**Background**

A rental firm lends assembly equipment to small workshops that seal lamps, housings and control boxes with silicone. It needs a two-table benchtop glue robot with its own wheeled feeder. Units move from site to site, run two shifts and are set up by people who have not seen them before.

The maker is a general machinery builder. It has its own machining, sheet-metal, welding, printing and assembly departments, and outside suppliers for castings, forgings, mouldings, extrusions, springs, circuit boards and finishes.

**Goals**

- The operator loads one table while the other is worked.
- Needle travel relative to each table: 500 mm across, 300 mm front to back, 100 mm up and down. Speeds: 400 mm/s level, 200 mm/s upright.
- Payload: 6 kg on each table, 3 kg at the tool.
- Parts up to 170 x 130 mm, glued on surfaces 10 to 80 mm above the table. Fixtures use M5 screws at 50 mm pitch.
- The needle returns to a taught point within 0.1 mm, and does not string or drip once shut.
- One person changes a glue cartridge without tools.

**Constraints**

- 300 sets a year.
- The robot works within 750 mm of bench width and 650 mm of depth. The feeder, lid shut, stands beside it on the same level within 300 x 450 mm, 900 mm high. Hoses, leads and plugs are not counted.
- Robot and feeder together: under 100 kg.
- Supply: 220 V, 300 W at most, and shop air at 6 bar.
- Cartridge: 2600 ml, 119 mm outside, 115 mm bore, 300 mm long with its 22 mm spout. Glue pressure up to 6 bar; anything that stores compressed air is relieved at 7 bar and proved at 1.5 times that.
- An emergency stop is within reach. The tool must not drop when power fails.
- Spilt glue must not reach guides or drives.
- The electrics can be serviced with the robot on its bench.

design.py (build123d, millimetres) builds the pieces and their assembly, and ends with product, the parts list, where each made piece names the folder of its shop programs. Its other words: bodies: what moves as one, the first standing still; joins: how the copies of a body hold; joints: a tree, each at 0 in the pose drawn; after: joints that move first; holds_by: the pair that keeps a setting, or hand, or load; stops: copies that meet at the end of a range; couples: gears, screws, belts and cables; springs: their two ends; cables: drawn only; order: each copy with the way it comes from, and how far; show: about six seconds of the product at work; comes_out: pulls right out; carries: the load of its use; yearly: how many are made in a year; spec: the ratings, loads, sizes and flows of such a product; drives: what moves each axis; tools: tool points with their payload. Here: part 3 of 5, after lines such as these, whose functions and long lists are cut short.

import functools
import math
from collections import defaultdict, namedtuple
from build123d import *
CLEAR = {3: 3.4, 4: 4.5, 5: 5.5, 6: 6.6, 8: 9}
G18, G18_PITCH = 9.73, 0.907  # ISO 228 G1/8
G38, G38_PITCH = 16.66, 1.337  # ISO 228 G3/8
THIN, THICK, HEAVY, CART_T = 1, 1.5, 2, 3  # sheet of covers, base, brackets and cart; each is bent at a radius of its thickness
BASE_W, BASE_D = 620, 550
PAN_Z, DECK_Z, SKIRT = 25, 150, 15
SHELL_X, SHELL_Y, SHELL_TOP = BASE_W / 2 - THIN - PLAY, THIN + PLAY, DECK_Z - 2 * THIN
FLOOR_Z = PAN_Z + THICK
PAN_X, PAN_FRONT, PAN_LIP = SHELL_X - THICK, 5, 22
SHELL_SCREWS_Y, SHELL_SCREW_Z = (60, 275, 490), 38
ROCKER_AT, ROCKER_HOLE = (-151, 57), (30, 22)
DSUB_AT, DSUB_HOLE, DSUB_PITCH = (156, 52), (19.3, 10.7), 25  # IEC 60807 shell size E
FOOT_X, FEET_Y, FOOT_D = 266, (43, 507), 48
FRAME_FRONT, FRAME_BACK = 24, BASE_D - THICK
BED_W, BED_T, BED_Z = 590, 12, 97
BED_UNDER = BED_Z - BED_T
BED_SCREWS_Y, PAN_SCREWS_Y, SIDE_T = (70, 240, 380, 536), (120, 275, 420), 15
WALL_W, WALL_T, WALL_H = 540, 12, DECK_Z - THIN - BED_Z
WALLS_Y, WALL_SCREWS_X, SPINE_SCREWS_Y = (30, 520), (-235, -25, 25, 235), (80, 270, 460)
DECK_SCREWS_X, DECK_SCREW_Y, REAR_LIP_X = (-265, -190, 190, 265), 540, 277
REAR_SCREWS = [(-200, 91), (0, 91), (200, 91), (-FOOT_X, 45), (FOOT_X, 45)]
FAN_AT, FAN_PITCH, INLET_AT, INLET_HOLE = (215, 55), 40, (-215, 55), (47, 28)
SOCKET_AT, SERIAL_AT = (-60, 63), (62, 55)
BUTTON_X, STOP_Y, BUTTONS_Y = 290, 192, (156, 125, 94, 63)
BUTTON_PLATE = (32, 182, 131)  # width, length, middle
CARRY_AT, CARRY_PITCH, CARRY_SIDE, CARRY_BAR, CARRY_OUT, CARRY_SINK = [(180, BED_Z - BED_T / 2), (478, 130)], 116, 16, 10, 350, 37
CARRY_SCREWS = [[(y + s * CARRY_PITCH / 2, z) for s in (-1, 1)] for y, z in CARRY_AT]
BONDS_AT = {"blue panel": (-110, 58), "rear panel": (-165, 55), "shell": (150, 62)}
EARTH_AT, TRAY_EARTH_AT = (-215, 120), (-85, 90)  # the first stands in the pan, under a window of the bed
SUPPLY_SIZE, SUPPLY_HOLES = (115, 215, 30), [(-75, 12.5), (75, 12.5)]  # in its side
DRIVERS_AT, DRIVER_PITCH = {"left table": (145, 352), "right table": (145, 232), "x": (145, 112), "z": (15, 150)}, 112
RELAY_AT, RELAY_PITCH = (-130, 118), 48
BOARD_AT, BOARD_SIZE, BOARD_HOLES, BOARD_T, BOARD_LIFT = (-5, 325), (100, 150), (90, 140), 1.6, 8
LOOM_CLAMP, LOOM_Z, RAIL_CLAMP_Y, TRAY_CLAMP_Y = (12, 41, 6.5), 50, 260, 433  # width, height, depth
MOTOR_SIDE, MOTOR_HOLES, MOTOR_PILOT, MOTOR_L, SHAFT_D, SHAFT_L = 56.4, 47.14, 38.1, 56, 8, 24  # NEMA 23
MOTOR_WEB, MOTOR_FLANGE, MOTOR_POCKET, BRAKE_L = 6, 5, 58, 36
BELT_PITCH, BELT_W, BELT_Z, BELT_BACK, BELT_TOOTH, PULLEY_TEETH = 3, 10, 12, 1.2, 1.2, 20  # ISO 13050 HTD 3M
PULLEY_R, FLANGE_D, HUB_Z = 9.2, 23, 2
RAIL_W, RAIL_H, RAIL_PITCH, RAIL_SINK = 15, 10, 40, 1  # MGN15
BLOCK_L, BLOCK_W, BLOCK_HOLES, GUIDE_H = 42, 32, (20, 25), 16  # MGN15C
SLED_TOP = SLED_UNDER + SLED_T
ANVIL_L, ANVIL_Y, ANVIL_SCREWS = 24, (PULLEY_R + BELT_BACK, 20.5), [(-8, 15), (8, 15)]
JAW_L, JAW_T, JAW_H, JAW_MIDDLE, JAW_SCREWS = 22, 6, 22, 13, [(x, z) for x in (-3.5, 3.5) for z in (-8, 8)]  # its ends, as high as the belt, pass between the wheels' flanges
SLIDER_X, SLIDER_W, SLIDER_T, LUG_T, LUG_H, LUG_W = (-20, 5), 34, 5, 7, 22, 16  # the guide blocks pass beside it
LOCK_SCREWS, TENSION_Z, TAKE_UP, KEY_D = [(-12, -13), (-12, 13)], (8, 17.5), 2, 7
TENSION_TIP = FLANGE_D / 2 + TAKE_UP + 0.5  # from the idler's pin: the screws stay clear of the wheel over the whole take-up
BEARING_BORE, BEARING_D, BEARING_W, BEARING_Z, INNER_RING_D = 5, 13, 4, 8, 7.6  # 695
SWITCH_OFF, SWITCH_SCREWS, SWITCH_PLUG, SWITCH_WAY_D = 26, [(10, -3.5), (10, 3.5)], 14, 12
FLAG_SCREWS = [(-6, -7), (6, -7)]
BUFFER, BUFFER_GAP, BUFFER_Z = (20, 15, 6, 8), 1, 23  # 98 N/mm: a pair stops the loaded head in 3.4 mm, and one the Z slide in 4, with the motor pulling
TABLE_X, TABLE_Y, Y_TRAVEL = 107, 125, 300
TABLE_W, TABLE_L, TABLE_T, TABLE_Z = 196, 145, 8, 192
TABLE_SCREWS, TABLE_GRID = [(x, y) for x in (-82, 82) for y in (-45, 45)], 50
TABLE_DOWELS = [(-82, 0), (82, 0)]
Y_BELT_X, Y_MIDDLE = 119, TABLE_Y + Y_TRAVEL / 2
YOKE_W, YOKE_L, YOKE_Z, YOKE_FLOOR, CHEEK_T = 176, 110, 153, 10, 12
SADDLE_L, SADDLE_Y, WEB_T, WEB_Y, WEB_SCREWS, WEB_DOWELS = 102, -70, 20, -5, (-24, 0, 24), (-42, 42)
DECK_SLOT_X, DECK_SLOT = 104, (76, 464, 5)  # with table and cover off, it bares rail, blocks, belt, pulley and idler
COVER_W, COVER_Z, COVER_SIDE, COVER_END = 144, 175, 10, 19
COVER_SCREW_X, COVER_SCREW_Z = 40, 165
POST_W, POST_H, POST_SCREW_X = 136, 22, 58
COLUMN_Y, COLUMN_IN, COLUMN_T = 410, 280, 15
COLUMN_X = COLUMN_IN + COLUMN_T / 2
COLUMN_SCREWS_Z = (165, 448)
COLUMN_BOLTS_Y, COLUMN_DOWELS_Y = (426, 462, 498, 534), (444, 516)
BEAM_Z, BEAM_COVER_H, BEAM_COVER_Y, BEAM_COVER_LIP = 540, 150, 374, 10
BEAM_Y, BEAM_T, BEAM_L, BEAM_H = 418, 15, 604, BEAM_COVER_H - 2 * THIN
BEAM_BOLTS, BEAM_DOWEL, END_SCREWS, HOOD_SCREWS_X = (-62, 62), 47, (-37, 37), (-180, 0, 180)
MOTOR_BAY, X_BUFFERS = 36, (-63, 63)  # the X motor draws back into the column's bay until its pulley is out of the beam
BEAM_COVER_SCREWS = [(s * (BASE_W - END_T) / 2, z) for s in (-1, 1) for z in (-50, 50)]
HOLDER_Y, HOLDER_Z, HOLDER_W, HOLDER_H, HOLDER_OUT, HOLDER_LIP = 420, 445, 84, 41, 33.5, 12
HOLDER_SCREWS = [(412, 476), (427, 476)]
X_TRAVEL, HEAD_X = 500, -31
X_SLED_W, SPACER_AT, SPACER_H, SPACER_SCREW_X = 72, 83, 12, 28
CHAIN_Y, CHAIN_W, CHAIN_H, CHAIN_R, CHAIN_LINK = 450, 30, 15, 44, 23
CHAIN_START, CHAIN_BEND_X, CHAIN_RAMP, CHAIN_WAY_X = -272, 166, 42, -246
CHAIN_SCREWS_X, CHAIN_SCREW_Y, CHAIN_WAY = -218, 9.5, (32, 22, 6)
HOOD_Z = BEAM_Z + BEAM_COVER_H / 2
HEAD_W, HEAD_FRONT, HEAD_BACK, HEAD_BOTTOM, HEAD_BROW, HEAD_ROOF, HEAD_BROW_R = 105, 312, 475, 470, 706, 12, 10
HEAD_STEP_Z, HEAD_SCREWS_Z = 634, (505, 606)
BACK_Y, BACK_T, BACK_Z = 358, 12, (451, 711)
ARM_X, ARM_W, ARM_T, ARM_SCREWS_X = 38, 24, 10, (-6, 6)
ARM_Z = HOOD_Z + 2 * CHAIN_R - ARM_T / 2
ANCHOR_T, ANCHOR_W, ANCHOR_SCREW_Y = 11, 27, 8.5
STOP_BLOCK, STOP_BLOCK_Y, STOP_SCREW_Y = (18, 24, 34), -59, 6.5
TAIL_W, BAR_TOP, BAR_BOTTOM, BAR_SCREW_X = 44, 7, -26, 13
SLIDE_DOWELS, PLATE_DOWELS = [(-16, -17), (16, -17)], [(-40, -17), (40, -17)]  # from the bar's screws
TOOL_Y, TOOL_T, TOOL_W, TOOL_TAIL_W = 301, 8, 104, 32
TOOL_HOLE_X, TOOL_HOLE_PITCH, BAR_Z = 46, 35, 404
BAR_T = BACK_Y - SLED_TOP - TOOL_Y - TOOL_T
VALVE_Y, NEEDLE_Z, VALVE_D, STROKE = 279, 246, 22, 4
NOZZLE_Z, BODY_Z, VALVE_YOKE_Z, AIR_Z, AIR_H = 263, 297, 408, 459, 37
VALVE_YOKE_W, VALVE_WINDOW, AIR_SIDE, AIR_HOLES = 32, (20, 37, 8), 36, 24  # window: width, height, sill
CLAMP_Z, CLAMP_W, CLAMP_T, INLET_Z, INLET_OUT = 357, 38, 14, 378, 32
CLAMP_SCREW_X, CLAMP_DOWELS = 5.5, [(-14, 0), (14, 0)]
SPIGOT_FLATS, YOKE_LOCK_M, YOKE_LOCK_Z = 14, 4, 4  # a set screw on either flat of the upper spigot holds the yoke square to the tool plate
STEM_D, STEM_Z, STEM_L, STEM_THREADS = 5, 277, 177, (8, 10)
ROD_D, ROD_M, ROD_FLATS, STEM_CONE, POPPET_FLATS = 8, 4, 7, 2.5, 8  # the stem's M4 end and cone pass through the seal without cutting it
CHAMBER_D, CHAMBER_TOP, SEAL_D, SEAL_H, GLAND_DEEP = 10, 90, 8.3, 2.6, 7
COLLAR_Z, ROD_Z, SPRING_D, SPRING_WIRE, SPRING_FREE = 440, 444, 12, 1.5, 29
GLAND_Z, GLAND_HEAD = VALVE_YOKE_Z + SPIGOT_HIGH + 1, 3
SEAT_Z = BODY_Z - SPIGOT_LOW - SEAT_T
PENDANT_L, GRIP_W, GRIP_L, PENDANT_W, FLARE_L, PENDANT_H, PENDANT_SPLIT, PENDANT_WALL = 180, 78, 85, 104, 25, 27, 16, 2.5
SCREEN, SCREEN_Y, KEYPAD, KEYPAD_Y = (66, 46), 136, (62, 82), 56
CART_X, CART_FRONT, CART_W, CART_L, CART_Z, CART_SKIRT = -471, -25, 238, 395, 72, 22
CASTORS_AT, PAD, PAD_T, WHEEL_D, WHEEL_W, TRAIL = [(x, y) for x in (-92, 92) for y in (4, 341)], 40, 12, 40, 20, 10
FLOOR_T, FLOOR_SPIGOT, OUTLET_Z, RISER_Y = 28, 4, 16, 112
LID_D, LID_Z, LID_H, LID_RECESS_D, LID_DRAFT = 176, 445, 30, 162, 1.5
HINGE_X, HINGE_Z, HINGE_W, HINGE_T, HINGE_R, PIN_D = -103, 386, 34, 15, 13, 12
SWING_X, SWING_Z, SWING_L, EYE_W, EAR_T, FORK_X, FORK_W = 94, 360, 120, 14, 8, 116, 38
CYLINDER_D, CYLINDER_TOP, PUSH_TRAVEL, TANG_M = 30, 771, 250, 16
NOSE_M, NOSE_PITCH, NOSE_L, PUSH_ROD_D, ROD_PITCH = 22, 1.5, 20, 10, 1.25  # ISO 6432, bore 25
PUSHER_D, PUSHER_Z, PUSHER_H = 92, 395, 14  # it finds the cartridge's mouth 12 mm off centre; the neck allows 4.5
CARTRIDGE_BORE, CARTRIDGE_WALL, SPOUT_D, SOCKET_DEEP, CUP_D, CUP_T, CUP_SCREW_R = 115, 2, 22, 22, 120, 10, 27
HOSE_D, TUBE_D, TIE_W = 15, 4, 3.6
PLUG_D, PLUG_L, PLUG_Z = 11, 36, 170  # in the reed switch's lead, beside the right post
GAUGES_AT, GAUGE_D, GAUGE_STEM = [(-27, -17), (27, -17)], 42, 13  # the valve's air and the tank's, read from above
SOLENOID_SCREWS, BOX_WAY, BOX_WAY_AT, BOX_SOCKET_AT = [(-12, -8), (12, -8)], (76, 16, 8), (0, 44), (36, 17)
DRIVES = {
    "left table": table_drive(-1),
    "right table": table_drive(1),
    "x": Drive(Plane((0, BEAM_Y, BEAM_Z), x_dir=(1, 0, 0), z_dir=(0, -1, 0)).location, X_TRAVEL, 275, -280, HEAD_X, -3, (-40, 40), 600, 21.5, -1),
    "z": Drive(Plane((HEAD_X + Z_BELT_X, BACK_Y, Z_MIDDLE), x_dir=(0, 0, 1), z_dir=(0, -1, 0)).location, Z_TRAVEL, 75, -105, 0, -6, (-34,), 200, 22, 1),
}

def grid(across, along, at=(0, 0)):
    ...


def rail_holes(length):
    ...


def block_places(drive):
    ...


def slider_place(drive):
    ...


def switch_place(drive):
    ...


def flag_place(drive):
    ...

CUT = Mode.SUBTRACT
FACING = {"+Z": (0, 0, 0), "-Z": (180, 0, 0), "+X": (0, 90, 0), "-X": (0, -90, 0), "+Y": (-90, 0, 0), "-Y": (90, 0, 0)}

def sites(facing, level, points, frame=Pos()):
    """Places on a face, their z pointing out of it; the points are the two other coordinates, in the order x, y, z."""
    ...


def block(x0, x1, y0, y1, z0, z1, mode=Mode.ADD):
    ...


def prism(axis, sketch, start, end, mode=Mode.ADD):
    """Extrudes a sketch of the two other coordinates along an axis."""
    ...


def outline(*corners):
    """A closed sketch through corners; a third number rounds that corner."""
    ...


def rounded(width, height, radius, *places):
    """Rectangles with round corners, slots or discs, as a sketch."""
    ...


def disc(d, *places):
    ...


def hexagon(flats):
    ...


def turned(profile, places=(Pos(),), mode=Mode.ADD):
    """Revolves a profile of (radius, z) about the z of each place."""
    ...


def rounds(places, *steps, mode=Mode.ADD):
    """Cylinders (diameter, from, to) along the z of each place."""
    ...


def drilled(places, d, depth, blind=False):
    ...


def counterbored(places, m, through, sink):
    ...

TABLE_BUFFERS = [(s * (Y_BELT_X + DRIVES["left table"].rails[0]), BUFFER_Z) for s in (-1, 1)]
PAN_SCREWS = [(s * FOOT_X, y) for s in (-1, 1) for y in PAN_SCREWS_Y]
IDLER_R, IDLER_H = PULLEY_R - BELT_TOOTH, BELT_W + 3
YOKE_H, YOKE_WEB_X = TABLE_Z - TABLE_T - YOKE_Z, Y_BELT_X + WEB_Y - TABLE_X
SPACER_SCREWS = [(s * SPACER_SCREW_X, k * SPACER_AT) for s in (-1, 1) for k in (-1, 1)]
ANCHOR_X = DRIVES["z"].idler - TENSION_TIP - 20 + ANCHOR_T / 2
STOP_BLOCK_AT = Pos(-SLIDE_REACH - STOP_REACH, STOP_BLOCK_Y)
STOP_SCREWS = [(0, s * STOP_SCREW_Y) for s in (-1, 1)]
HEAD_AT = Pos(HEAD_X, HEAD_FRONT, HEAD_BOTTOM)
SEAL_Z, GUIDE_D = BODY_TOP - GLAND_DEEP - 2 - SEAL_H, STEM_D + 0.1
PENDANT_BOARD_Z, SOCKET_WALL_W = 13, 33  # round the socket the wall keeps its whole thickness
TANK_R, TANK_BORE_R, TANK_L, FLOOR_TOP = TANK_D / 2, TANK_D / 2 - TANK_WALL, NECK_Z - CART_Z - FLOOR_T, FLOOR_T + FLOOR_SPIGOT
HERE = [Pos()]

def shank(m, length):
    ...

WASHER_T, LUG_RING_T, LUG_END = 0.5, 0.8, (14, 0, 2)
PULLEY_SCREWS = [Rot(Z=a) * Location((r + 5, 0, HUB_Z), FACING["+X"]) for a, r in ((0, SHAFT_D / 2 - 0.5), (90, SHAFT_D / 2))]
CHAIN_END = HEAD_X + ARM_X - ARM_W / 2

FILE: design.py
def make_cable_chain():
    """Its lower run lies on z = 0, and its bend is centred over x = 0."""
    high, side = CHAIN_H / 2, CHAIN_W / 2
    first, last, bend = CHAIN_SCREWS_X + 8 - CHAIN_BEND_X, CHAIN_END + ARM_W - CHAIN_BEND_X, math.pi * CHAIN_R

    def link(run):
        angle = min(max(run + first, 0), bend) / CHAIN_R
        x = CHAIN_R * math.sin(angle) + min(run + first, 0) - max(run + first - bend, 0)
        return Pos(x, 0, high + CHAIN_R * (1 - math.cos(angle))) * Rot(Y=-math.degrees(angle))

    count = round((bend - first - last) / CHAIN_LINK)
    pitch = (bend - first - last) / count
    pins = [link(k * pitch).position for k in range(count + 1)]
    links = [Pos((a.X + b.X) / 2, (a.Z + b.Z) / 2) * Rot(Z=math.degrees(math.atan2(b.Z - a.Z, b.X - a.X))) for a, b in zip(pins, pins[1:])]
    start, ramp = CHAIN_START - CHAIN_BEND_X, CHAIN_START + CHAIN_RAMP - CHAIN_BEND_X
    with BuildSketch() as cheeks:
        with Locations(*links):
            Rectangle(pitch - 1.5, CHAIN_H)
    with BuildSketch() as tongues:
        with Locations(*links):
            Rectangle(pitch + 4, CHAIN_H - 5)
    with BuildSketch() as bars:
        with Locations(*[link * Pos(0, s * (high - 0.9)) for link in links for s in (-1, 1)]):
            Rectangle(10, 1.8)
    with BuildPart() as brackets:
        for s in (-1, 1):
            prism("Y", outline((start, 0), (first, 0), (first, CHAIN_H), (ramp, CHAIN_H), (start, 1.5)), s * side, s * (side - 2))
            block(last - ARM_W, last, s * side, s * (side - 2), 2 * CHAIN_R, 2 * CHAIN_R + CHAIN_H)
        block(first - 16, first, -side, side, 0, 2)
        block(last - ARM_W, last, -side, side, 2 * CHAIN_R, 2 * CHAIN_R + 2)
        for x, z in ((first - 8, 2), (last - ARM_W / 2, 2 * CHAIN_R + 2)):
            drilled(sites("+Z", z, [(x, s * CHAIN_SCREW_Y) for s in (-1, 1)]), CLEAR[3], 2)
    layers = [(bars, 2.4 - side, side - 2.4)] + [(sketch, s * (side - out), s * (side - into)) for sketch, out, into in ((cheeks, 0, 2.4), (tongues, 0.8, 2)) for s in (-1, 1)]
    solids = [Solid.extrude(face.moved(Plane.XZ.offset(-y0).location), (0, y1 - y0, 0)) for layer, y0, y1 in layers for face in layer.sketch.faces()]
    with BuildPart() as part:
        add([brackets.part, *solids], clean=False)
    return part.part


# ================================================================ bought electrics
def make_power_supply():
    with BuildPart() as part:
        half, long, high = SUPPLY_SIZE[0] / 2, SUPPLY_SIZE[1] / 2, SUPPLY_SIZE[2]
        prism("Y", outline((-half, 0, 2), (half, 0, 2), (half, high), (-half, high)), -long, long)
        block(-55, 55, -107.5, -90, 8, 30, CUT)
        block(-44, 44, -104, -92, 8, 21)  # terminals L, N, earth, 0 V and 24 V
        prism("Z", rounded(3, 60, 1.5, *[(x, y) for x in range(-45, 46, 10) for y in (-40, 50)]), 29, 30, CUT)
        drilled(sites("-X", -half, SUPPLY_HOLES), 4, 6)
    return part.part


def make_terminal_cover():
    with BuildPart() as part:
        block(-46, 46, -111, -92, 8, 22.5)
        block(-44, 44, -110, -92, 8, 21, CUT)
        prism("Y", rounded(4, 26, 1, *[(x, 7.5) for x in range(-36, 37, 18)]), -111, -110, CUT)
    return part.part


def make_stepper_driver():
    with BuildPart() as part:
        block(-37.5, 37.5, -59, 59, 0, 3)
        block(-37.5, 37.5, -51, 51, 3, 34)
        for y0, y1 in ((-46, -22), (4, 46)):  # plugs: step and direction; supply and motor
            block(-46, -37.5, y0, y1, 12, 26)
        prism("X", rounded(96, 2, 0.5, *[(0, z) for z in range(8, 31, 5)]), 31, 37.5, CUT)
        drilled(sites("+Z", 3, [(0, s * DRIVER_PITCH / 2) for s in (-1, 1)]), CLEAR[4], 3)
    return part.part


def make_stop_relay():
    with BuildPart() as part:
        block(-29, 29, -14, 14, 0, 3)
        block(-18, 18, -14, 14, 3, 36)
        block(-14, 14, -22, 22, 14, 22)  # terminals of coil and contacts
        drilled(sites("+Z", 3, [(s * RELAY_PITCH / 2, 0) for s in (-1, 1)]), CLEAR[4], 3)
    return part.part


def make_loom_clamp():
    """Its back lies on z = 0; the leads pass along x, side by side."""
    width, height, depth = LOOM_CLAMP
    with BuildPart() as part:
        block(-width / 2, width / 2, -height / 2, height / 2, 0, depth)
        block(-width / 2, width / 2, 1.2 - height / 2, height / 2 - 1.2, 1.2, depth - 1.2, CUT)
    return part.part


def make_lead_plug():
    with BuildPart() as part:
        rounds(HERE, (7, 0, 5), (PLUG_D, 5, PLUG_L - 5), (7, PLUG_L - 5, PLUG_L))
        block(-PLUG_D / 2 - 3, 0, -2, 2, 14, 24)  # latch
    return part.part


def make_fan():
    with BuildPart() as part:
        prism("Z", rounded(50, 50, 4), 0, 15)
        rounds(HERE, (47, 0, 15), mode=CUT)
        rounds(HERE, (22, 1, 15))
        block(-24, 24, -1, 1, 13, 15)
        with Locations(*[Rot(Z=360 * k / 7) * Pos(16, 0, 6.5) * Rot(X=35) for k in range(7)]):
            Box(12, 11, 0.8)
        drilled(sites("+Z", 15, grid(FAN_PITCH, FAN_PITCH)), 4.3, 15)
    return part.part


def snap_in(width, height, depth, bezel):
    """A body that snaps into a panel's hole, its bezel on z = 0."""
    prism("Z", rounded(width + bezel, height + bezel, 1.5), 0, 2)
    prism("Z", rounded(width - 0.2, height - 0.2, 1), -depth, 0)
    for s in (-1, 1):
        prism("Y", outline((s * (width / 2 - 1), -THICK), (s * (width / 2 + 0.4), -THICK), (s * (width / 2 - 0.2), -8), (s * (width / 2 - 1), -8)), -4, 4)
        block(s * (width / 2 - 2.2), s * (width / 2 - 1.2), -5, 5, -7, 0, CUT)


def boot(width, height, depth, tabs):
    """A soft hood, stretched over the tabs of a body that is so deep."""
    with BuildPart() as part:
        prism("Z", rounded(width + 2.4, height + 2.4, 2), -depth - 13, 8 - depth)
        prism("Z", rounded(width - 1.8, height - 1.8, 1), -depth - 12, 8 - depth, CUT)
        drilled(sites("-Z", -depth - 13, tabs), 3, 1)
    return part.part


INLET_TABS, ROCKER_TABS = [(-12, 0), (0, 0), (12, 0)], grid(12, 10)


def make_inlet_boot():
    return boot(*INLET_HOLE, 36, INLET_TABS)


def make_switch_boot():
    return boot(*ROCKER_HOLE, 18, ROCKER_TABS)


def make_mains_inlet():
    with BuildPart() as part:
        snap_in(*INLET_HOLE, 36, 4)
        prism("Z", outline((-20, -8), (4, -8), (4, 4), (0, 8), (-16, 8), (-20, 4)), -14, 2, CUT)  # IEC 60320 C14
        block(9, 19, -11, 11, 1, 2, CUT)  # fuse drawer
        for x, y in ((-15, -2), (-8, 2), (-1, -2)):
            block(x - 1, x + 1, y - 2, y + 2, -14, -2)
        for x, _ in INLET_TABS:
            block(x - 3, x + 3, -0.4, 0.4, -43, -36)
    return part.part


def make_power_switch():
    with BuildPart() as part:
        snap_in(*ROCKER_HOLE, 18, 3)
        block(-11, 11, -8.5, 8.5, 0, 2, CUT)
        for x, y in ROCKER_TABS:
            block(x - 3, x + 3, y - 0.4, y + 0.4, -25, -18)
    return part.part


def make_power_rocker():
    with BuildPart() as part:
        prism("Y", outline((-10.9, 0), (10.9, 0), (10.9, 6), (0, 3.5), (-10.9, 3)), -8.4, 8.4)
    return part.part


def make_stop_button():
    with BuildPart() as part:
        rounds(HERE, (25, 0, 13), (22, -14, 0), (21, -38, -14))
        rounds(HERE, (12, 5, 13), mode=CUT)
    return part.part


def make_stop_mushroom():
    with BuildPart() as part:
        turned([(0, 5), (6, 5), (6, 16), (12, 16), (14.5, 21), (14.5, 27, 3), (0, 29)])
    return part.part


def make_push_button():
    with BuildPart() as part:
        turned([(0, -26), (7, -26), (7, -16), (8, -16), (8, 0), (9.5, 0), (9.5, 1), (8.5, 2.5), (6.5, 2.5), (6.5, 1), (6, 1), (6, 3), (0, 3)])
    return part.part


DSUB_SCREWS = [(s * DSUB_PITCH / 2, 0) for s in (-1, 1)]


def dsub_shell(grow):
    return outline((-8.2 - grow, 4 + grow, 2), (-7 - grow, -4 - grow, 2), (7 + grow, -4 - grow, 2), (8.2 + grow, 4 + grow, 2))


def make_dsub_socket():
    with BuildPart() as part:
        prism("Z", rounded(31, 12.5, 1), -1, 0)
        prism("Z", dsub_shell(0), -8, 6.5)
        rounds(sites("+Z", 0, DSUB_SCREWS), (5.5, -6, -1))
        drilled(sites("+Z", 0, DSUB_SCREWS), 3, 6)
        drilled(sites("+Z", 6.5, [(2.77 * k / 2, 1.42 * (-1) ** k) for k in range(-4, 5)]), 1.1, 4)
    return part.part


def make_jack_screw():
    with BuildPart() as part:
        turned([*shank(3, 6), (0, 0)])
        prism("Z", hexagon(4.8), 0, 5)
        drilled(sites("+Z", 5, [(0, 0)]), 3, 4.5)
    return part.part


def make_dsub_plug():
    with BuildPart() as part:
        prism("Z", dsub_shell(0.5), 0.5, 5)
        prism("Z", dsub_shell(-0.02), 0.5, 5, CUT)
        prism("Z", rounded(33, 15, 3), 5, 16)
        loft([rounded(19, 15, 4).moved(Pos(0, 0, 16)), rounded(12, 11, 4).moved(Pos(0, 0, 32))])
        rounds(HERE, (9, 32, 38))
        rounds(sites("+Z", 0, DSUB_SCREWS), (3, 2, 5), (5.5, 16, 30))
    return part.part


def make_round_connector():
    with BuildPart() as part:
        rounds(HERE, (16, -9, 0), (12, -13, -9), (19, 0, 2), (18, 2, 12), (14, 12, 26), (9, 26, 32))
    return part.part


def make_foot():
    with BuildPart() as part:
        turned([(0, 16), (3.6, 16), (4, 15.6), (4, 0), (FOOT_D / 2, 0), (FOOT_D / 2 - 1.5, -PAN_Z, 4), (0, -PAN_Z)])
    return part.part


def make_display():
    low = PENDANT_BOARD_Z + BOARD_T
    with BuildPart() as part:
        prism("Z", rounded(SCREEN[0] + 4, SCREEN[1] + 6, 1), low + 7, PENDANT_H - PENDANT_WALL)
        prism("Z", rounded(SCREEN[0] - 0.6, SCREEN[1] - 0.6, 1), low + 7, PENDANT_H - 0.5)
        block(-18, 18, SCREEN[1] / 2 - 1, SCREEN[1] / 2 + 1.5, low, low + 7)  # pin header
    return part.part


def make_keypad():
    with BuildPart() as part:
        prism("Z", rounded(*KEYPAD, 3), 0, 1)
        prism("Z", rounded(12, 10, 2, *[(15 * (i - 1.5), 13 * (j - 2.5)) for i in range(4) for j in range(6)]), 1, 1.8)
    return part.part


# ================================================================ bought pneumatics and cart parts
AIR_SCREWS = [(s * AIR_HOLES / 2, s * AIR_HOLES / 2) for s in (-1, 1)]
AIR_PORTS = [(-7, 8), (-7, 28)]


def make_valve_cylinder():
    with BuildPart() as part:
        prism("Z", rounded(AIR_SIDE, AIR_SIDE, 4), 0, AIR_H)
        rounds(HERE, (20, 18 - STROKE, 24), (ROD_D + 0.06, 0, 18), mode=CUT)
        prism("Z", disc(4, (6, 1.5 - AIR_SIDE / 2), *[(s * (AIR_SIDE / 2 - 1.5), y) for s in (-1, 1) for y in (-4, 4)]), 0, AIR_H, CUT)  # grooves for sensors
        counterbored(sites("+Z", AIR_H, AIR_SCREWS), 3, AIR_H, 4)
        drilled(sites("-Y", -AIR_SIDE / 2, AIR_PORTS), 5, 6)
    return part.part


def make_valve_piston():
    with BuildPart() as part:
        rounds(HERE, (ROD_D, ROD_Z - AIR_Z, 18), (19.94, 18, 23))
        for s in (-1, 1):
            block(s * ROD_FLATS / 2, s * ROD_D, -ROD_D, ROD_D, ROD_Z - AIR_Z + 3, ROD_Z - AIR_Z + 8, CUT)
        drilled(sites("-Z", ROD_Z - AIR_Z, [(0, 0)]), ROD_M, STEM_THREADS[1])
    return part.part


def make_air_elbow(thread, deep):
    """Screwed in along -z; the tube leaves along x."""
    with BuildPart() as part:
        prism("Z", hexagon(max(9, thread + 2)), 0, 4)
        rounds(HERE, (thread, -deep, 0), (9.5, 4, 17))
        rounds(sites("+X", 0, [(0, 12)]), (9, 0, 15), (10, 15, 16.5))
        rounds(sites("+X", 0, [(0, 12)]), (4, 0, 16.5), mode=CUT)
        rounds(HERE, (2.5, -deep, 12), mode=CUT)
    return part.part


def hose_elbow(thread, deep, pipe, reach, rise):
    """A pipe elbow, screwed in along -z, whose crimped hose tail points along x."""
    tail = sites("+X", 0, [(0, reach)])
    with BuildPart() as part:
        rounds(HERE, (thread, -deep, 2), (pipe, 2, reach + pipe / 2))
        prism("Z", hexagon(pipe + 1), 2, 9)
        rounds(tail, (pipe - 1, 0, rise - 12), (18, rise - 12, rise))
        extrude(hexagon(17).moved(tail[0] * Pos(0, 0, rise - 17)), amount=6, dir=(1, 0, 0))
        rounds(HERE, (thread - 4, -deep, reach + 3), mode=CUT)
        rounds(tail, (thread - 4, 0, rise), mode=CUT)
    return part.part


def make_inlet_elbow():
    return hose_elbow(G18, 6, 13, INLET_OUT - VALVE_D / 2, 24)


def make_outlet_pipe():
    return hose_elbow(G38, 10, 17, RISER_Y - TANK_R, 50)


def make_needle():
    with BuildPart() as part:
        length = NOZZLE_Z - NEEDLE_Z
        turned([(0.8, -length), (1.05, -length), (1.05, -8), (2.2, -3), (3.6, -3), (3.6, 0), (3, 0), (3, 6), (2, 6), (0.8, -6)])
    return part.part


CASTOR_H = CART_Z - CART_T - PAD_T


def make_castor_fork():
    axle = WHEEL_D / 2 - CASTOR_H
    with BuildPart() as part:
        rounds(HERE, (10, 0, PAD_T - 1), (36, -5, 0), (44, -15, -5))
        for s in (-1, 1):
            prism("X", outline((17, -14), (-17, -14), (-TRAIL - 8, axle - 6, 5), (-TRAIL + 6, axle - 6, 5)), s * (WHEEL_W / 2 + 0.3), s * (WHEEL_W / 2 + 2.5))
        rounds(sites("+X", 0, [(-TRAIL, axle)]), (6, -12, 12), (10, -15, -12), (10, 12, 15))
        for s in (-1, 1):
            block(s * (WHEEL_W / 2 + 0.3), s * (WHEEL_W / 2 + 2.5), -46, -15, -24, -21)
        block(-WHEEL_W / 2 - 2.5, WHEEL_W / 2 + 2.5, -46, -33, -24, -21)  # the brake's pedal
    return part.part


def make_castor_wheel():
    with BuildPart() as part:
        turned([(3.05, -WHEEL_W / 2), (WHEEL_D / 2, -WHEEL_W / 2, 4), (WHEEL_D / 2, WHEEL_W / 2, 4), (3.05, WHEEL_W / 2)])
    return part.part


def make_eye_bolt():
    with BuildPart() as part:
        rounds(sites("+Y", 0, [(0, 0)]), (25, -EYE_W / 2, EYE_W / 2))
        turned([(0, 0), (6, 0), (6, SWING_L - 1), (5, SWING_L), (0, SWING_L)])
        rounds(sites("+Y", 0, [(0, 0)]), (PIN_D, -EYE_W, EYE_W), mode=CUT)
    return part.part


CYLINDER_L = CYLINDER_TOP - LID_Z
PISTON_Z, CYLINDER_PORTS = CYLINDER_L - 30, (("+Y", 12), ("+X", CYLINDER_L - 9))


def make_feeder_cylinder():
    with BuildPart() as part:
        rounds(HERE, (NOSE_M, -NOSE_L, 0), (CYLINDER_D, 0, CYLINDER_L), (TANG_M, CYLINDER_L, CYLINDER_L + 22))
        for z in (28, CYLINDER_L - 20):  # where the tube is rolled into its ends
            turned([(CYLINDER_D / 2, z - 1), (CYLINDER_D / 2, z + 1), (CYLINDER_D / 2 - 0.7, z)], mode=CUT)
        rounds(HERE, (25, PISTON_Z - PUSH_TRAVEL, PISTON_Z + 14), (PUSH_ROD_D + 0.06, -NOSE_L, PISTON_Z), mode=CUT)
        for facing, z in CYLINDER_PORTS:
            drilled(sites(facing, CYLINDER_D / 2, [(0, z)]), G18, 7)
    return part.part


def make_feeder_rod():
    with BuildPart() as part:
        rounds(HERE, (PUSH_ROD_D, PUSHER_Z + 1 - LID_Z, PISTON_Z), (24.94, PISTON_Z, PISTON_Z + 14))
    return part.part


def band():
    """A screwed band round the feeder's cylinder."""
    turned([(CYLINDER_D / 2, -5), (CYLINDER_D / 2 + 1, -5), (CYLINDER_D / 2 + 1, 5), (CYLINDER_D / 2, 5)])


def make_hand_valve():
    with BuildPart() as part:
        band()
        block(-32, 12, CYLINDER_D / 2 + 0.5, 40, -14, 14)
        rounds(sites("-X", -32, [(28, -2)]), (13, 0, 10), (11, 10, 28))
        rounds(sites("+X", 12, [(28, 0)]), (13, 0, 8), (15, 8, 18))
        rounds(sites("+Z", 0, [(-53, 28)]), (11, -2, 13))
        rounds(sites("+Y", 40, [(-10, 0)]), (7, 0, 22), (14, 22, 36))  # knob
        rounds(sites("+Y", 40, [(-25, 0)]), (9, 0, 10))  # supply
    return part.part


def make_reed_switch():
    with BuildPart() as part:
        band()
        block(-CYLINDER_D / 2 - 24, -CYLINDER_D / 2 - 0.5, -8, 8, -13, 13)
    return part.part


def lid_fitting(*steps, bore=4):
    with BuildPart() as part:
        prism("Z", hexagon(14), 0, 9)
        rounds(HERE, (G18, -8, 0), *steps)
        rounds(HERE, (bore, -8, 6), mode=CUT)
    return part.part


def make_relief_valve():
    return lid_fitting((14, 9, 40), (11, 40, 46), (4, 46, 52))


def make_tank_inlet():
    return lid_fitting((12, 9, 22), (14, 22, 30), (9, 30, 48))


def make_vent_valve():
    return lid_fitting((8, 9, 11), (15, 11, 18))


def make_port_plug():
    return lid_fitting((12, 9, 10))


CARTRIDGE_Z, CARTRIDGE_TOP, FOLLOWER_H = CART_Z + FLOOR_TOP + CUP_T, PUSHER_Z - 0.5, 12


def make_cartridge():
    spout, wall, top = SPOUT_D / 2, CARTRIDGE_BORE / 2 + CARTRIDGE_WALL, CARTRIDGE_TOP - CARTRIDGE_Z
    with BuildPart() as part:
        turned([(spout - 2, -19), (spout - 0.5, -19), (spout, -18), (spout, -5.25), (spout + 6.25, 1), (wall, 14), (wall, top), (CARTRIDGE_BORE / 2, top),
                (CARTRIDGE_BORE / 2, 16), (spout + 5, 3), (spout - 2, -4)])
    return part.part


def make_follower():
    with BuildPart() as part:
        turned([(0, -FOLLOWER_H), (CARTRIDGE_BORE / 2 - 2, -FOLLOWER_H), (CARTRIDGE_BORE / 2 - 0.03, 2 - FOLLOWER_H), (CARTRIDGE_BORE / 2 - 0.03, 0), (0, 0)])
    return part.part

def make_regulator():
    with BuildPart() as part:
        block(-12.5, 12.5, -12.5, 12.5, -28, 0)
        rounds(HERE, (16, 0, 8), (15, 8, 24))
        rounds(sites("-Z", -28, grid(12, 12)[:3]), (8, 0, 5))  # gauge, supply and outlet
    return part.part


def make_gauge():
    rim, dial = GAUGE_D / 2, 18
    with BuildPart() as part:
        turned([(0, -GAUGE_STEM), (5, -GAUGE_STEM), (5, -9), (8, -9), (8, 0), (rim, 0), (rim, dial + 3), (rim - 1, dial + 4), (rim - 2, dial + 4), (rim - 2, dial), (0, dial)])
        with Locations(*[Rot(Z=225 - 27 * k) * Pos(rim - 5, 0, dial) for k in range(11)]):  # a tick for each bar
            Box(4, 0.6, 0.6, mode=CUT)
        with Locations(Rot(Z=225) * Pos(5, 0, dial + 0.5)):
            Box(18, 1, 1)
        rounds(HERE, (4, dial, dial + 1.5))
    return part.part


def make_air_inlet():
    with BuildPart() as part:
        block(-10, 10, -10, 10, -28, 0)
        rounds(HERE, (16, 0, 7), (9, 7, 16), (12, 16, 20), (9, 20, 24))
        rounds(HERE, (6, -20, 24), mode=CUT)
    return part.part


def make_solenoid_valve():
    with BuildPart() as part:
        block(-22, 22, -9, 9, 0, 24)
        block(22, 33, -7, 7, 3, 21)
        block(-46, -22, -11, 11, 7, 26)  # coil
        rounds(sites("+Z", 24, [(x, 0) for x in (-14, 0, 14)]), (9, 0, 5))
        drilled(sites("-Z", 0, [(x, 0) for x, _ in SOLENOID_SCREWS]), 4, 10)
    return part.part


def make_cable_tie():
    def loop(grow):
        big, small, apart = HOSE_D / 2 + grow, TUBE_D + grow, HOSE_D / 2 + 0.5
        lean = math.asin((big - small) / apart)
        sides = [(x + r * math.sin(lean), s * r * math.cos(lean)) for x, r, s in ((0, big, -1), (apart, small, -1), (apart, small, 1), (0, big, 1))]
        return disc(2 * big) + disc(2 * small, (apart, 0)) + outline(*sides)

    with BuildPart() as part:
        prism("Z", loop(0.7), -TIE_W / 2, TIE_W / 2)
        prism("Z", loop(-0.3), -TIE_W / 2, TIE_W / 2, CUT)
    return part.part


# ================================================================ where every copy goes, in the order of assembly
# Idler pins, set screws and all screws in moving parts go in with medium threadlocker; pipe threads and the needle's adapter with sealant.
AT, BODIES, ORDER, JOINS = defaultdict(list), defaultdict(list), [], []
BODIES["frame"] = []
UP, DOWN, LEFT, RIGHT, FRONT, REAR = (0, 0, 1), (0, 0, -1), (-1, 0, 0), (1, 0, 0), (0, -1, 0), (0, 1, 0)


def way(place, direction=UP):
    """A direction of a place's own, in the product's frame."""
    return [round(v, 4) for v in (place * Pos(direction)).position - place.position]


def spot(place, point=(0, 0, 0)):
    return [round(v, 3) for v in (place * Pos(point)).position]


def copies(piece, places, body="frame"):
    places = places if isinstance(places, list) else [places]
    AT[piece] += places
    names = [f"{piece}-{k + 1}" for k in range(len(AT[piece]) - len(places), len(AT[piece]))]
    BODIES[body] += names
    return names


def step(steps, names, source=None, travel=60, **how):
    steps.append({"put": names, **({"from": list(source), "travel": travel} if source else {}), **how})
    return names


def fit(steps, piece, places, source=None, travel=60, body="frame", **how):
    return step(steps, copies(piece, places, body), source, travel, **how)


def drive_in(steps, piece, places, body="frame", travel=30):
    """Screws, nuts and pins, which come in along their own z."""
    return fit(steps, piece, places, way(places[0]), travel, body)


def press_in(steps, piece, places, host, body="frame"):
    for name in drive_in(steps, piece, places, body, 15):
        JOINS.append([name, host, "press"])


def mount(steps, name, group, source=None, travel=100, **how):
    """Puts on what was built aside."""
    steps.append({"group": name, "steps": group})
    step(steps, [f"@{name}"], source, travel, **how)


DRIVE_PARTS = {}


def fit_drive(steps, name, fixed, moving):
    """Motor, idler, belt, clamp, rails and home switch of one axis."""
    drive, size = DRIVES[name], {"x": "X", "z": "Z"}.get(name, "Y")
    frame, out, end = drive.frame, way(drive.frame), math.copysign(1, drive.pulley)
    face = frame * Pos(drive.pulley, 0, -MOTOR_WEB) * Rot(Z={"x": -90, "z": 0}.get(name, 90 * end))
    motor, rotor, group = *(("Z motor", "Z rotor") if name == "z" else ("Motor", "Rotor")), []
    unit = step(group, copies(motor, face, fixed) + copies(rotor, face, f"{name} rotor") + (copies("Z brake", face * Pos(0, 0, -MOTOR_L), fixed) if name == "z" else []))
    hub = face * Pos(0, 0, MOTOR_WEB)
    pulley = fit(group, "Pulley", hub, out, 30, f"{name} rotor")
    for place in PULLEY_SCREWS:
        drive_in(group, "Set screw M4x5", [hub * place], f"{name} rotor", 12)
    mount(steps, f"{name} motor", group, way(frame, DOWN), 40)
    drive_in(steps, "Cap screw M4x10", sites("-Z", -MOTOR_FLANGE, grid(MOTOR_HOLES, MOTOR_HOLES), face), fixed, 12)

    slider, wheel_group, group = frame * slider_place(drive), [], []
    wheel = fit(wheel_group, "Idler wheel", slider * Pos(0, 0, BELT_Z - IDLER_H / 2), body=f"{name} idler")
    for k in range(2):
        seat = slider * Pos(0, 0, BEARING_Z + k * BEARING_W)
        outer = copies("Bearing outer ring", seat, f"{name} idler")
        step(wheel_group, outer + copies("Bearing inner ring", seat, fixed), out, 20)
        JOINS.append([*outer, *wheel, "glue"])
    fit(group, "Idler slider", slider, body=fixed)
    fit(group, "Idler spacer", slider * Pos(0, 0, SLIDER_T), out, 20, fixed)
    mount(group, f"{name} idler wheel", wheel_group, out, 30)
    drive_in(group, "Idler pin", [slider * Pos(0, 0, BEARING_Z + 2 * BEARING_W)], fixed)
    mount(steps, f"{name} idler", group, out, 30)
    drive_in(steps, "Cap screw M4x12", sites("+Z", SLIDER_T, LOCK_SCREWS, slider), fixed, 20)

    belt = fit(steps, f"{size} belt", frame * Pos(drive.pulley, 0, BELT_Z) * Rot(Z=90 - 90 * end), body=fixed, in_place="wound")  # endless: looped over the slack idler, and drawn at rest
    sled = frame * Pos(drive.sled, 0)
    clamp = sled * Pos(drive.clamp, 0)
    jaw = fit(steps, "Belt jaw", clamp * Location((0, PULLEY_R, BELT_Z), FACING["+Y"]), body=moving, path=[way(frame, (0, -3, 0)), way(frame, (0, 0, 30))])
    fit(steps, "Belt anvil", clamp, out, 30, moving)
    drive_in(steps, "Cap screw M3x16", sites("+Y", ANVIL_Y[1], JAW_SCREWS, clamp * Pos(0, 0, BELT_Z)), moving, 18)

    rails = fit(steps, f"{size} rail", [frame * Pos(0, y, -RAIL_SINK) for y in drive.rails], out, 30, fixed)
    drive_in(steps, "Cap screw M3x12", sites("+Z", RAIL_H - RAIL_SINK - 4.5, [(x, y) for y in drive.rails for x in rail_holes(drive.rail_l)], frame), fixed, 20)
    for s in (-end, end):
        run = drive.rail_l / 2 + BLOCK_L - end * (drive.sled + s * drive.blocks)
        fit(steps, "Guide block", [sled * Pos(s * drive.blocks, y, -RAIL_SINK) for y in drive.rails], body=moving, path=[way(frame, (end * run, 0, 0)), way(frame, (0, 0, 30))])
    fit(steps, "Home switch", frame * switch_place(drive), out, 20, fixed)
    drive_in(steps, "Button screw M3x8", sites("+Z", 2.5, SWITCH_SCREWS, frame * switch_place(drive)), fixed, 15)

    group = []
    carriage = fit(group, {"x": "X carriage", "z": "Z slide"}.get(name, "Saddle"), sled, body=moving)
    fit(group, "Home flag", sled * flag_place(drive), way(frame, DOWN), 20, moving)
    drive_in(group, "Button screw M3x6", sites("-Z", -THIN, FLAG_SCREWS, sled * flag_place(drive)), moving, 15)
    mount(steps, f"{name} sled", group, out, 40)
    drive_in(steps, "Cap screw M3x12", sites("+Z", SLED_TOP - 7.5, [p for at in block_places(drive) for p in grid(*BLOCK_HOLES, at)], sled), moving, 25)
    drive_in(steps, "Cap screw M4x10", sites("+Z", SLED_TOP - 4, ANVIL_SCREWS, clamp), moving, 20)
    DRIVE_PARTS[name] = dict(motor=unit[:2], pulley=pulley[0], wheel=wheel[0], belt=belt[0], jaw=jaw[0], rail=rails[0], sled=carriage[0], fixed=fixed, moving=moving, face=face)


def tension(steps, name, piece, body="frame"):
    """Two screws draw the belt tight while the slider's lock screws are slack."""
    slider, reach = DRIVES[name].frame * slider_place(DRIVES[name]), TENSION_TIP + int(piece.split("x")[-1])
    drive_in(steps, piece, sites("-X", -reach, [(0, z) for z in TENSION_Z], slider), body)


def fit_dsub(steps, place, wall, plugged=True):
    """A socket behind a wall whose outer face is the place's z = 0."""
    socket = fit(steps, "D-sub socket", place * Pos(0, 0, -wall), way(place, DOWN), 12)
    drive_in(steps, "Jack screw", sites("+Z", 0, DSUB_SCREWS, place), travel=12)
    return socket


def fit_earth(steps, place, *turns):
    """Ring lugs under a nut, on a stud whose seat is the place; gives the lugs' places."""
    lugs = [place * Pos(0, 0, k * LUG_RING_T) * Rot(Z=turn) for k, turn in enumerate(turns)]
    for at in lugs:
        drive_in(steps, "Earth lug", [at], travel=16)
    drive_in(steps, "Nut M4", [lugs[-1] * Pos(0, 0, LUG_RING_T)], travel=16)
    return lugs


def bond(steps, host, at, out, toward):
    """A painted panel's own earth: a stud welded on inside, round which the paint is masked."""
    place = Plane(at, x_dir=toward, z_dir=out).location
    JOINS.append([*drive_in(steps, "Weld stud", [place], travel=16), host, "weld"])
    drive_in(steps, "Toothed washer", [place], travel=16)
    BOND_LUGS[host] = fit_earth(steps, place * Pos(0, 0, WASHER_T), 0)[0]


def fit_loom_clamp(steps, side, wall, y, host):
    place = Plane((side * wall, y, LOOM_Z), x_dir=REAR, z_dir=(-side, 0, 0)).location
    JOINS.append([*drive_in(steps, "Loom clamp", [place], travel=12), host, "glue"])


SIDES, BOND_LUGS = (-1, 1), {}
TABLES = {"left table": -1, "right table": 1}

# ---------------------------------------------------------------- frame and table drives
fit(ORDER, "Side rail", [Pos(s * FOOT_X, 0, FLOOR_Z) for s in SIDES])
for k, s in enumerate(SIDES):
    fit_loom_clamp(ORDER, s, FOOT_X - SIDE_T / 2, RAIL_CLAMP_Y, f"Side rail-{k + 1}")
fit(ORDER, "Bed", Pos(0, 0, BED_Z), UP)
drive_in(ORDER, "Cap screw M6x16", sites("+Z", BED_Z - 6.5, [(s * FOOT_X, y) for s in SIDES for y in BED_SCREWS_Y]))
for table in TABLES:
    fit_drive(ORDER, table, "frame", table)
for end, y, facing, s in zip(("front", "rear"), WALLS_Y, ("+Y", "-Y"), (1, -1)):
    wall = []
    fit(wall, "Cross wall", Pos(0, y, BED_Z))
    drive_in(wall, "Table buffer", sites(facing, s * WALL_T / 2, TABLE_BUFFERS, Pos(0, y, BED_Z)))
    mount(ORDER, f"{end} wall", wall, UP, 60)
fit(ORDER, "Centre wall", Pos(0, 0, BED_Z), UP)
drive_in(ORDER, "Cap screw M5x20", sites("-Z", BED_UNDER, [(x, y) for x in WALL_SCREWS_X for y in WALLS_Y] + [(0, y) for y in SPINE_SCREWS_Y]))
for table in TABLES:
    tension(ORDER, table, "Cap screw M4x20")
press_in(ORDER, "Dowel 5x16", sites("+Z", BED_Z - 8, [(s * COLUMN_X, y) for s in SIDES for y in COLUMN_DOWELS_Y]), "Bed-1")
fit(ORDER, "Column", [Pos(s * COLUMN_X, COLUMN_Y, BED_Z) for s in SIDES], UP)
drive_in(ORDER, "Cap screw M8x30", sites("-Z", BED_UNDER, [(s * COLUMN_X, y) for s in SIDES for y in COLUMN_BOLTS_Y]), travel=40)

# ---------------------------------------------------------------- pan, panels, shell and deck
pan = []
fit(pan, "Pan", Pos(0, 0, PAN_Z))
for facing, s in (("+X", -1), ("-X", 1)):
    press_in(pan, "Clinch nut M4", sites(facing, s * (PAN_X - THICK), [(y, SHELL_SCREW_Z) for y in SHELL_SCREWS_Y]), "Pan-1")
press_in(pan, "Earth stud", sites("+Z", PAN_Z, [EARTH_AT]), "Pan-1")
mount(ORDER, "pan", pan, DOWN, 80)
drive_in(ORDER, "Button screw M4x10", sites("-Z", PAN_Z, PAN_SCREWS))
fit(ORDER, "Foot", sites("+Z", PAN_Z, [(s * FOOT_X, y) for s in SIDES for y in FEET_Y]), DOWN, 30)

panel, (INLET, SOCKET, SERIAL) = [], [Plane((x, BASE_D, z), x_dir=LEFT, z_dir=REAR).location for x, z in (INLET_AT, SOCKET_AT, SERIAL_AT)]
fit(panel, "Rear panel", Pos(0, FRAME_BACK, PAN_Z))
bond(panel, "Rear panel-1", (BONDS_AT["rear panel"][0], FRAME_BACK, BONDS_AT["rear panel"][1]), FRONT, RIGHT)
press_in(panel, "Clinch nut M4", sites("-Z", DECK_Z - THIN - THICK, [(x, DECK_SCREW_Y) for x in DECK_SCREWS_X]), "Rear panel-1")
fit(panel, "Mains inlet", INLET, REAR, 50)
JOINS.append([*fit(panel, "Inlet boot", INLET, FRONT, 30), "Mains inlet-1", "press"])
fit(panel, "Fan", sites("-Y", FRAME_BACK, [FAN_AT]), FRONT, 30)
drive_in(panel, "Button screw M4x20", sites("+Y", BASE_D, grid(FAN_PITCH, FAN_PITCH, FAN_AT)))
drive_in(panel, "Nut M4", sites("-Y", FRAME_BACK - 15, grid(FAN_PITCH, FAN_PITCH, FAN_AT)))
fit(panel, "Round connector", SOCKET, REAR, 30)
drive_in(panel, "Panel nut M16", sites("-Y", FRAME_BACK, [SOCKET_AT]))
fit_dsub(panel, SERIAL, THICK)
mount(ORDER, "rear panel", panel, REAR, 60)
drive_in(ORDER, "Button screw M4x10", sites("+Y", BASE_D, REAR_SCREWS))
JOINS.append(["Mains inlet-1", "Rear panel-1", "snap"])

shell = []
fit(shell, "Shell", Pos(0, 0, PAN_Z))
bond(shell, "Shell-1", (-PAN_X, *BONDS_AT["shell"]), RIGHT, REAR)
mount(ORDER, "shell", shell, FRONT, BASE_D + 20)
for facing, s in (("-X", -1), ("+X", 1)):
    drive_in(ORDER, "Button screw M4x6", sites(facing, s * SHELL_X, [(y, SHELL_SCREW_Z) for y in SHELL_SCREWS_Y]))
for facing, s in (("-X", -1), ("+X", 1)):
    for (y, z), screws in zip(CARRY_AT, CARRY_SCREWS):
        fit(ORDER, "Lifting handle", Pos(s * BED_W / 2, y, z) * Rot(Z=90 - 90 * s), (s, 0, 0))
        drive_in(ORDER, "Cap screw M6x30", sites(facing, s * (CARRY_OUT - CARRY_SINK), screws), travel=75)

EARTH = Pos(*EARTH_AT, FLOOR_Z)
drive_in(ORDER, "Toothed washer", [EARTH])
MAINS_LUG, = fit_earth(ORDER, EARTH * Pos(0, 0, WASHER_T), 135)  # the incoming earth has a nut of its own
SHELL_LUG, REAR_LUG, TRAY_LUG = fit_earth(ORDER, MAINS_LUG * Pos(0, 0, LUG_RING_T + 3.2) * Rot(Z=-135), 180, 90, 45)

deck, STOP = [], Pos(BUTTON_X, STOP_Y, DECK_Z + THIN)
fit(deck, "Deck", Pos(0, 0, DECK_Z))
for name in fit(deck, "Slot rim", [Pos(s * DECK_SLOT_X, Y_MIDDLE, DECK_Z) for s in SIDES], UP):
    JOINS.append([name, "Deck-1", "glue"])  # all round, so that no glue creeps under it
fit(deck, "Button plate", Pos(BUTTON_X, BUTTON_PLATE[2], DECK_Z), UP)
step(deck, copies("Stop button", STOP) + copies("Stop mushroom", STOP), UP)
drive_in(deck, "Panel nut M22", sites("-Z", DECK_Z - THIN, [(BUTTON_X, STOP_Y)]), travel=45)
drive_in(deck, "Push button", sites("+Z", DECK_Z + THIN, [(BUTTON_X, y) for y in BUTTONS_Y]))
drive_in(deck, "Panel nut M16", sites("-Z", DECK_Z - THIN, [(BUTTON_X, y) for y in BUTTONS_Y]))
mount(ORDER, "deck", deck, UP, 520)
drive_in(ORDER, "Button screw M4x6", sites("+Z", DECK_Z, [(x, DECK_SCREW_Y) for x in DECK_SCREWS_X]))

# ---------------------------------------------------------------- tables
for table, s in TABLES.items():
    middle = Pos(s * TABLE_X, TABLE_Y) * Rot(Z=90 - 90 * s)
    press_in(ORDER, "Dowel 5x16", sites("+Z", YOKE_Z - 12, [(YOKE_WEB_X, y) for y in WEB_DOWELS], middle), DRIVE_PARTS[table]["sled"], table)
    yoke = fit(ORDER, "Table yoke", middle * Pos(0, 0, YOKE_Z), UP, body=table)
    drive_in(ORDER, "Cap screw M5x12", sites("+Z", YOKE_Z + YOKE_FLOOR - 6, [(YOKE_WEB_X, y) for y in WEB_SCREWS], middle), table)
    press_in(ORDER, "Dowel 5x16", sites("+Z", TABLE_Z - TABLE_T - 12, TABLE_DOWELS, middle), *yoke, table)
    fit(ORDER, "Cover post", [Pos(s * TABLE_X, y, DECK_Z) for y in WALLS_Y], UP)
    drive_in(ORDER, "Cap screw M4x25", sites("+Z", DECK_Z + POST_H - 5, [(s * TABLE_X + k * POST_SCREW_X, y) for k in SIDES for y in WALLS_Y]), travel=35)
    fit(ORDER, "Table cover", Pos(s * TABLE_X, sum(WALLS_Y) / 2, COVER_Z), UP)
    for facing, y in (("-Y", WALLS_Y[0] - WALL_T / 2 - THICK), ("+Y", WALLS_Y[1] + WALL_T / 2 + THICK)):
        drive_in(ORDER, "Button screw M4x8", sites(facing, y, [(s * TABLE_X + k * COVER_SCREW_X, COVER_SCREW_Z) for k in SIDES]), travel=15)
    fit(ORDER, "Table", middle * Pos(0, 0, TABLE_Z - TABLE_T), UP, body=table)
    drive_in(ORDER, "Cap screw M5x12", sites("+Z", TABLE_Z - 5, TABLE_SCREWS, middle), table)

# ---------------------------------------------------------------- gantry
beam, BEAM = [], DRIVES["x"].frame
fit(beam, "Beam", BEAM)
fit_drive(beam, "x", "frame", "x carriage")
for k, s in enumerate(SIDES):
    press_in(ORDER, "Dowel 5x16", sites("+Z", -BEAM_T - 10, [(s * COLUMN_X, BEAM_DOWEL)], BEAM), f"Column-{k + 1}")
mount(ORDER, "beam", beam, FRONT, 120)
drive_in(ORDER, "Cap screw M8x20", sites("+Z", -8.5, [(s * COLUMN_X, y) for s in SIDES for y in BEAM_BOLTS], BEAM))
for side, s, outer, inner in (("Left", -1, "-X", "+X"), ("Right", 1, "+X", "-X")):
    end = []
    fit(end, f"{side} end plate", BEAM * Pos(s * BEAM_L / 2, 0))
    drive_in(end, "Buffer", sites(inner, s * BEAM_L / 2, [(y, BUFFER_Z) for y in X_BUFFERS], BEAM))
    mount(ORDER, f"{side.lower()} end", end, (s, 0, 0), 40)
    drive_in(ORDER, "Cap screw M5x12", sites(outer, s * (BASE_W / 2 - 5), [(y, -BEAM_T / 2) for y in END_SCREWS], BEAM))
    fit(ORDER, f"{side} column cover", Pos(s * COLUMN_IN, COLUMN_Y, DECK_Z), (s, 0, 0))
    for facing, y in (("-Y", COLUMN_Y), ("+Y", FRAME_BACK + THIN)):
        drive_in(ORDER, "Button screw M3x6", sites(facing, y, [(s * COLUMN_X, z) for z in COLUMN_SCREWS_Z]), travel=15)
tension(ORDER, "x", "Cap screw M4x12")
hood = []
fit(hood, "Beam hood", Pos(0, BEAM_Y, BEAM_Z))
press_in(hood, "Clinch nut M3", sites("-Z", HOOD_Z - THIN, [(CHAIN_SCREWS_X, CHAIN_Y + s * CHAIN_SCREW_Y) for s in SIDES]), "Beam hood-1")
fit(hood, "Chain grommet", Pos(CHAIN_WAY_X, CHAIN_Y, HOOD_Z), UP, 10)
mount(ORDER, "hood", hood, REAR, 160)
for facing, z in (("+Z", HOOD_Z), ("-Z", HOOD_Z - BEAM_COVER_H)):
    drive_in(ORDER, "Button screw M3x6", sites(facing, z, [(x, BEAM_Y + BEAM_T / 2) for x in HOOD_SCREWS_X]), travel=15)
fit(ORDER, "Pendant holder", Pos(BASE_W / 2, HOLDER_Y, HOLDER_Z), RIGHT)
drive_in(ORDER, "Button screw M3x8", sites("+X", BASE_W / 2 + HEAVY, HOLDER_SCREWS), travel=15)

# ---------------------------------------------------------------- head
CARRIAGE, SLIDE, STEM_BODY, BACK = "x carriage", "z slide", "valve stem", DRIVES["z"].frame
sled = BEAM * Pos(HEAD_X, 0)
press_in(ORDER, "Dowel 5x30", sites("+Z", SLED_TOP - 7, [(0, s * SPACER_AT) for s in SIDES], sled), "X carriage-1", CARRIAGE)
fit(ORDER, "Head spacer", [sled * Pos(0, s * SPACER_AT, SLED_TOP) for s in SIDES], FRONT, body=CARRIAGE)
back = []
fit(back, "Z back plate", BACK, body=CARRIAGE)
fit(back, "Tension anchor", BACK * Pos(ANCHOR_X, 0), FRONT, body=CARRIAGE)
drive_in(back, "Cap screw M4x16", sites("-Z", 4.5 - BACK_T, [(ANCHOR_X, s * ANCHOR_SCREW_Y) for s in SIDES], BACK), CARRIAGE)
fit(back, "Stop block", BACK * STOP_BLOCK_AT, FRONT, body=CARRIAGE)
drive_in(back, "Cap screw M4x16", sites("-Z", 4.5 - BACK_T, STOP_SCREWS, BACK * STOP_BLOCK_AT), CARRIAGE)
for facing, s in (("-X", -1), ("+X", 1)):
    drive_in(back, "Buffer", sites(facing, s * STOP_BLOCK[0] / 2, [(0, BUFFER_Z)], BACK * STOP_BLOCK_AT), CARRIAGE, 20)
mount(ORDER, "back plate", back, FRONT, 60)
drive_in(ORDER, "Cap screw M5x35", sites("-Y", BACK_Y + 5, SPACER_SCREWS, Pos(HEAD_X, 0, BEAM_Z)), CARRIAGE, 45)
fit(ORDER, "Chain arm", Pos(HEAD_X + ARM_X, BACK_Y + BACK_T, ARM_Z), REAR, body=CARRIAGE)
drive_in(ORDER, "Cap screw M4x16", sites("-Y", BACK_Y + 4.5, [(HEAD_X + ARM_X + x, ARM_Z) for x in ARM_SCREWS_X]), CARRIAGE)
fit_drive(ORDER, "z", CARRIAGE, SLIDE)
tension(ORDER, "z", "Cap screw M4x20", CARRIAGE)
fit(ORDER, "Cable chain", Pos(CHAIN_BEND_X, CHAIN_Y, HOOD_Z), in_place="threaded")  # it is fed in link by link, and drawn as one piece
drive_in(ORDER, "Button screw M3x6", sites("+Z", HOOD_Z + 2, [(CHAIN_SCREWS_X, CHAIN_Y + s * CHAIN_SCREW_Y) for s in SIDES]))
drive_in(ORDER, "Button screw M3x8", sites("+Z", HOOD_Z + 2 * CHAIN_R + 2, [(HEAD_X + ARM_X, CHAIN_Y + s * CHAIN_SCREW_Y) for s in SIDES]), CARRIAGE)
fit(ORDER, "Head back", Pos(HEAD_X, HEAD_BACK - THIN, HEAD_STEP_Z) * Pos(0, THIN), REAR, body=CARRIAGE)
drive_in(ORDER, "Button screw M4x8", sites("+Y", HEAD_BACK, [(HEAD_X + ARM_X + x, ARM_Z) for x in ARM_SCREWS_X]), CARRIAGE)
cover = []
fit(cover, "Head cover", HEAD_AT, body=CARRIAGE)
for side, s in (("Left", -1), ("Right", 1)):
    JOINS.append([*fit(cover, f"{side} head side", HEAD_AT * Pos(s * (HEAD_W - THIN) / 2, 0), (s, 0, 0), 30, CARRIAGE), "Head cover-1", "weld"])  # TIG, ground flush
mount(ORDER, "head cover", cover, FRONT, 200)
for facing, s in (("-X", -1), ("+X", 1)):
    drive_in(ORDER, "Button screw M3x6", sites(facing, HEAD_X + s * HEAD_W / 2, [(BACK_Y + BACK_T / 2, z) for z in HEAD_SCREWS_Z]), CARRIAGE, 15)
fit(ORDER, "Beam cover", Pos(0, BEAM_COVER_Y, BEAM_Z), path=[[0, -2, 0], [-BASE_W - 20, 0, 0]])  # it slides in behind the head, from the left
drive_in(ORDER, "Button screw M3x6", sites("-Y", BEAM_COVER_Y, BEAM_COVER_SCREWS, Pos(0, 0, BEAM_Z)), travel=15)
BAR = Pos(HEAD_X, TOOL_Y + TOOL_T, BAR_Z)
press_in(ORDER, "Dowel 5x16", sites("-Y", BAR_T + 9, SLIDE_DOWELS, BAR), "Z slide-1", SLIDE)
fit(ORDER, "Tool bar", BAR, FRONT, body=SLIDE)
press_in(ORDER, "Dowel 5x16", sites("-Y", 12, PLATE_DOWELS, BAR), "Tool bar-1", SLIDE)
drive_in(ORDER, "Cap screw M5x20", sites("-Y", TOOL_Y + TOOL_T + 5, [(HEAD_X + s * BAR_SCREW_X, BAR_Z) for s in SIDES]), SLIDE)
plate = []
fit(plate, "Valve clamp", Pos(HEAD_X, VALVE_Y, CLAMP_Z), body=SLIDE)
press_in(plate, "Dowel 5x16", sites("+Y", TOOL_Y - 12, CLAMP_DOWELS, Pos(HEAD_X, 0, CLAMP_Z)), "Valve clamp-1", SLIDE)
fit(plate, "Tool plate", Pos(HEAD_X, TOOL_Y, BAR_Z), REAR, body=SLIDE)
drive_in(plate, "Cap screw M4x10", sites("+Y", TOOL_Y + TOOL_T - 4, [(HEAD_X + s * CLAMP_SCREW_X, CLAMP_Z) for s in SIDES]), SLIDE)
mount(ORDER, "tool plate", plate, FRONT, 60)
drive_in(ORDER, "Cap screw M5x20", sites("-Y", TOOL_Y, [(HEAD_X + s * TOOL_HOLE_X, BAR_Z) for s in SIDES]), SLIDE)

# ---------------------------------------------------------------- valve
valve, stem, VALVE = [], [], Pos(HEAD_X, VALVE_Y)


def on_valve(z):
    return VALVE * Pos(0, 0, z)


fit(valve, "Valve body", on_valve(BODY_Z), body=SLIDE)
fit(valve, "Stem seal", on_valve(BODY_Z + SEAL_Z + SEAL_H / 2), UP, 30, SLIDE)
fit(valve, "Valve gland", on_valve(GLAND_Z), UP, 30, SLIDE)
fit(valve, "Valve seat", on_valve(SEAT_Z), DOWN, 30, SLIDE)
fit(valve, "Valve spring", on_valve(GLAND_Z + GLAND_HEAD), UP, 30, SLIDE)
fit(valve, "Spring collar", on_valve(COLLAR_Z), UP, 30, STEM_BODY)
fit(valve, "Valve yoke", on_valve(VALVE_YOKE_Z), UP, 50, SLIDE)  # screwed home, then backed until its set screw faces a flat
drive_in(valve, "Set screw M4x8", sites("+Y", SPIGOT_FLATS / 2 + 8, [(0, YOKE_LOCK_Z)], on_valve(VALVE_YOKE_Z)), SLIDE)
step(valve, copies("Valve cylinder", on_valve(AIR_Z), SLIDE) + copies("Valve piston", on_valve(AIR_Z), STEM_BODY), UP, 30)
drive_in(valve, "Cap screw M3x40", sites("+Z", AIR_Z + AIR_H - 4, AIR_SCREWS, VALVE), SLIDE, 50)
fit(stem, "Valve stem", on_valve(STEM_Z), body=STEM_BODY)
fit(stem, "Valve poppet", on_valve(STEM_Z), DOWN, 20, STEM_BODY)  # on permanent sealant, so that no glue passes its thread
mount(valve, "stem", stem, DOWN, STEM_L + 10)  # screwed to the bottom of the rod's thread, by the flats of poppet and rod
fit(valve, "Valve nozzle", on_valve(NOZZLE_Z), DOWN, 40, SLIDE)
fit(valve, "Needle", on_valve(NOZZLE_Z), DOWN, 20, SLIDE)
GLUE_INLET = Plane((HEAD_X - VALVE_D / 2, VALVE_Y, INLET_Z), x_dir=UP, z_dir=LEFT).location
drive_in(valve, "Inlet elbow", [GLUE_INLET], SLIDE)
VALVE_ELBOWS = [sites("-Y", -AIR_SIDE / 2, [port], on_valve(AIR_Z))[0] * Rot(Z=turn) for port, turn in zip(AIR_PORTS, (140, 125))]
drive_in(valve, "Air elbow M5", VALVE_ELBOWS, SLIDE)
mount(ORDER, "valve", valve, UP, 125)
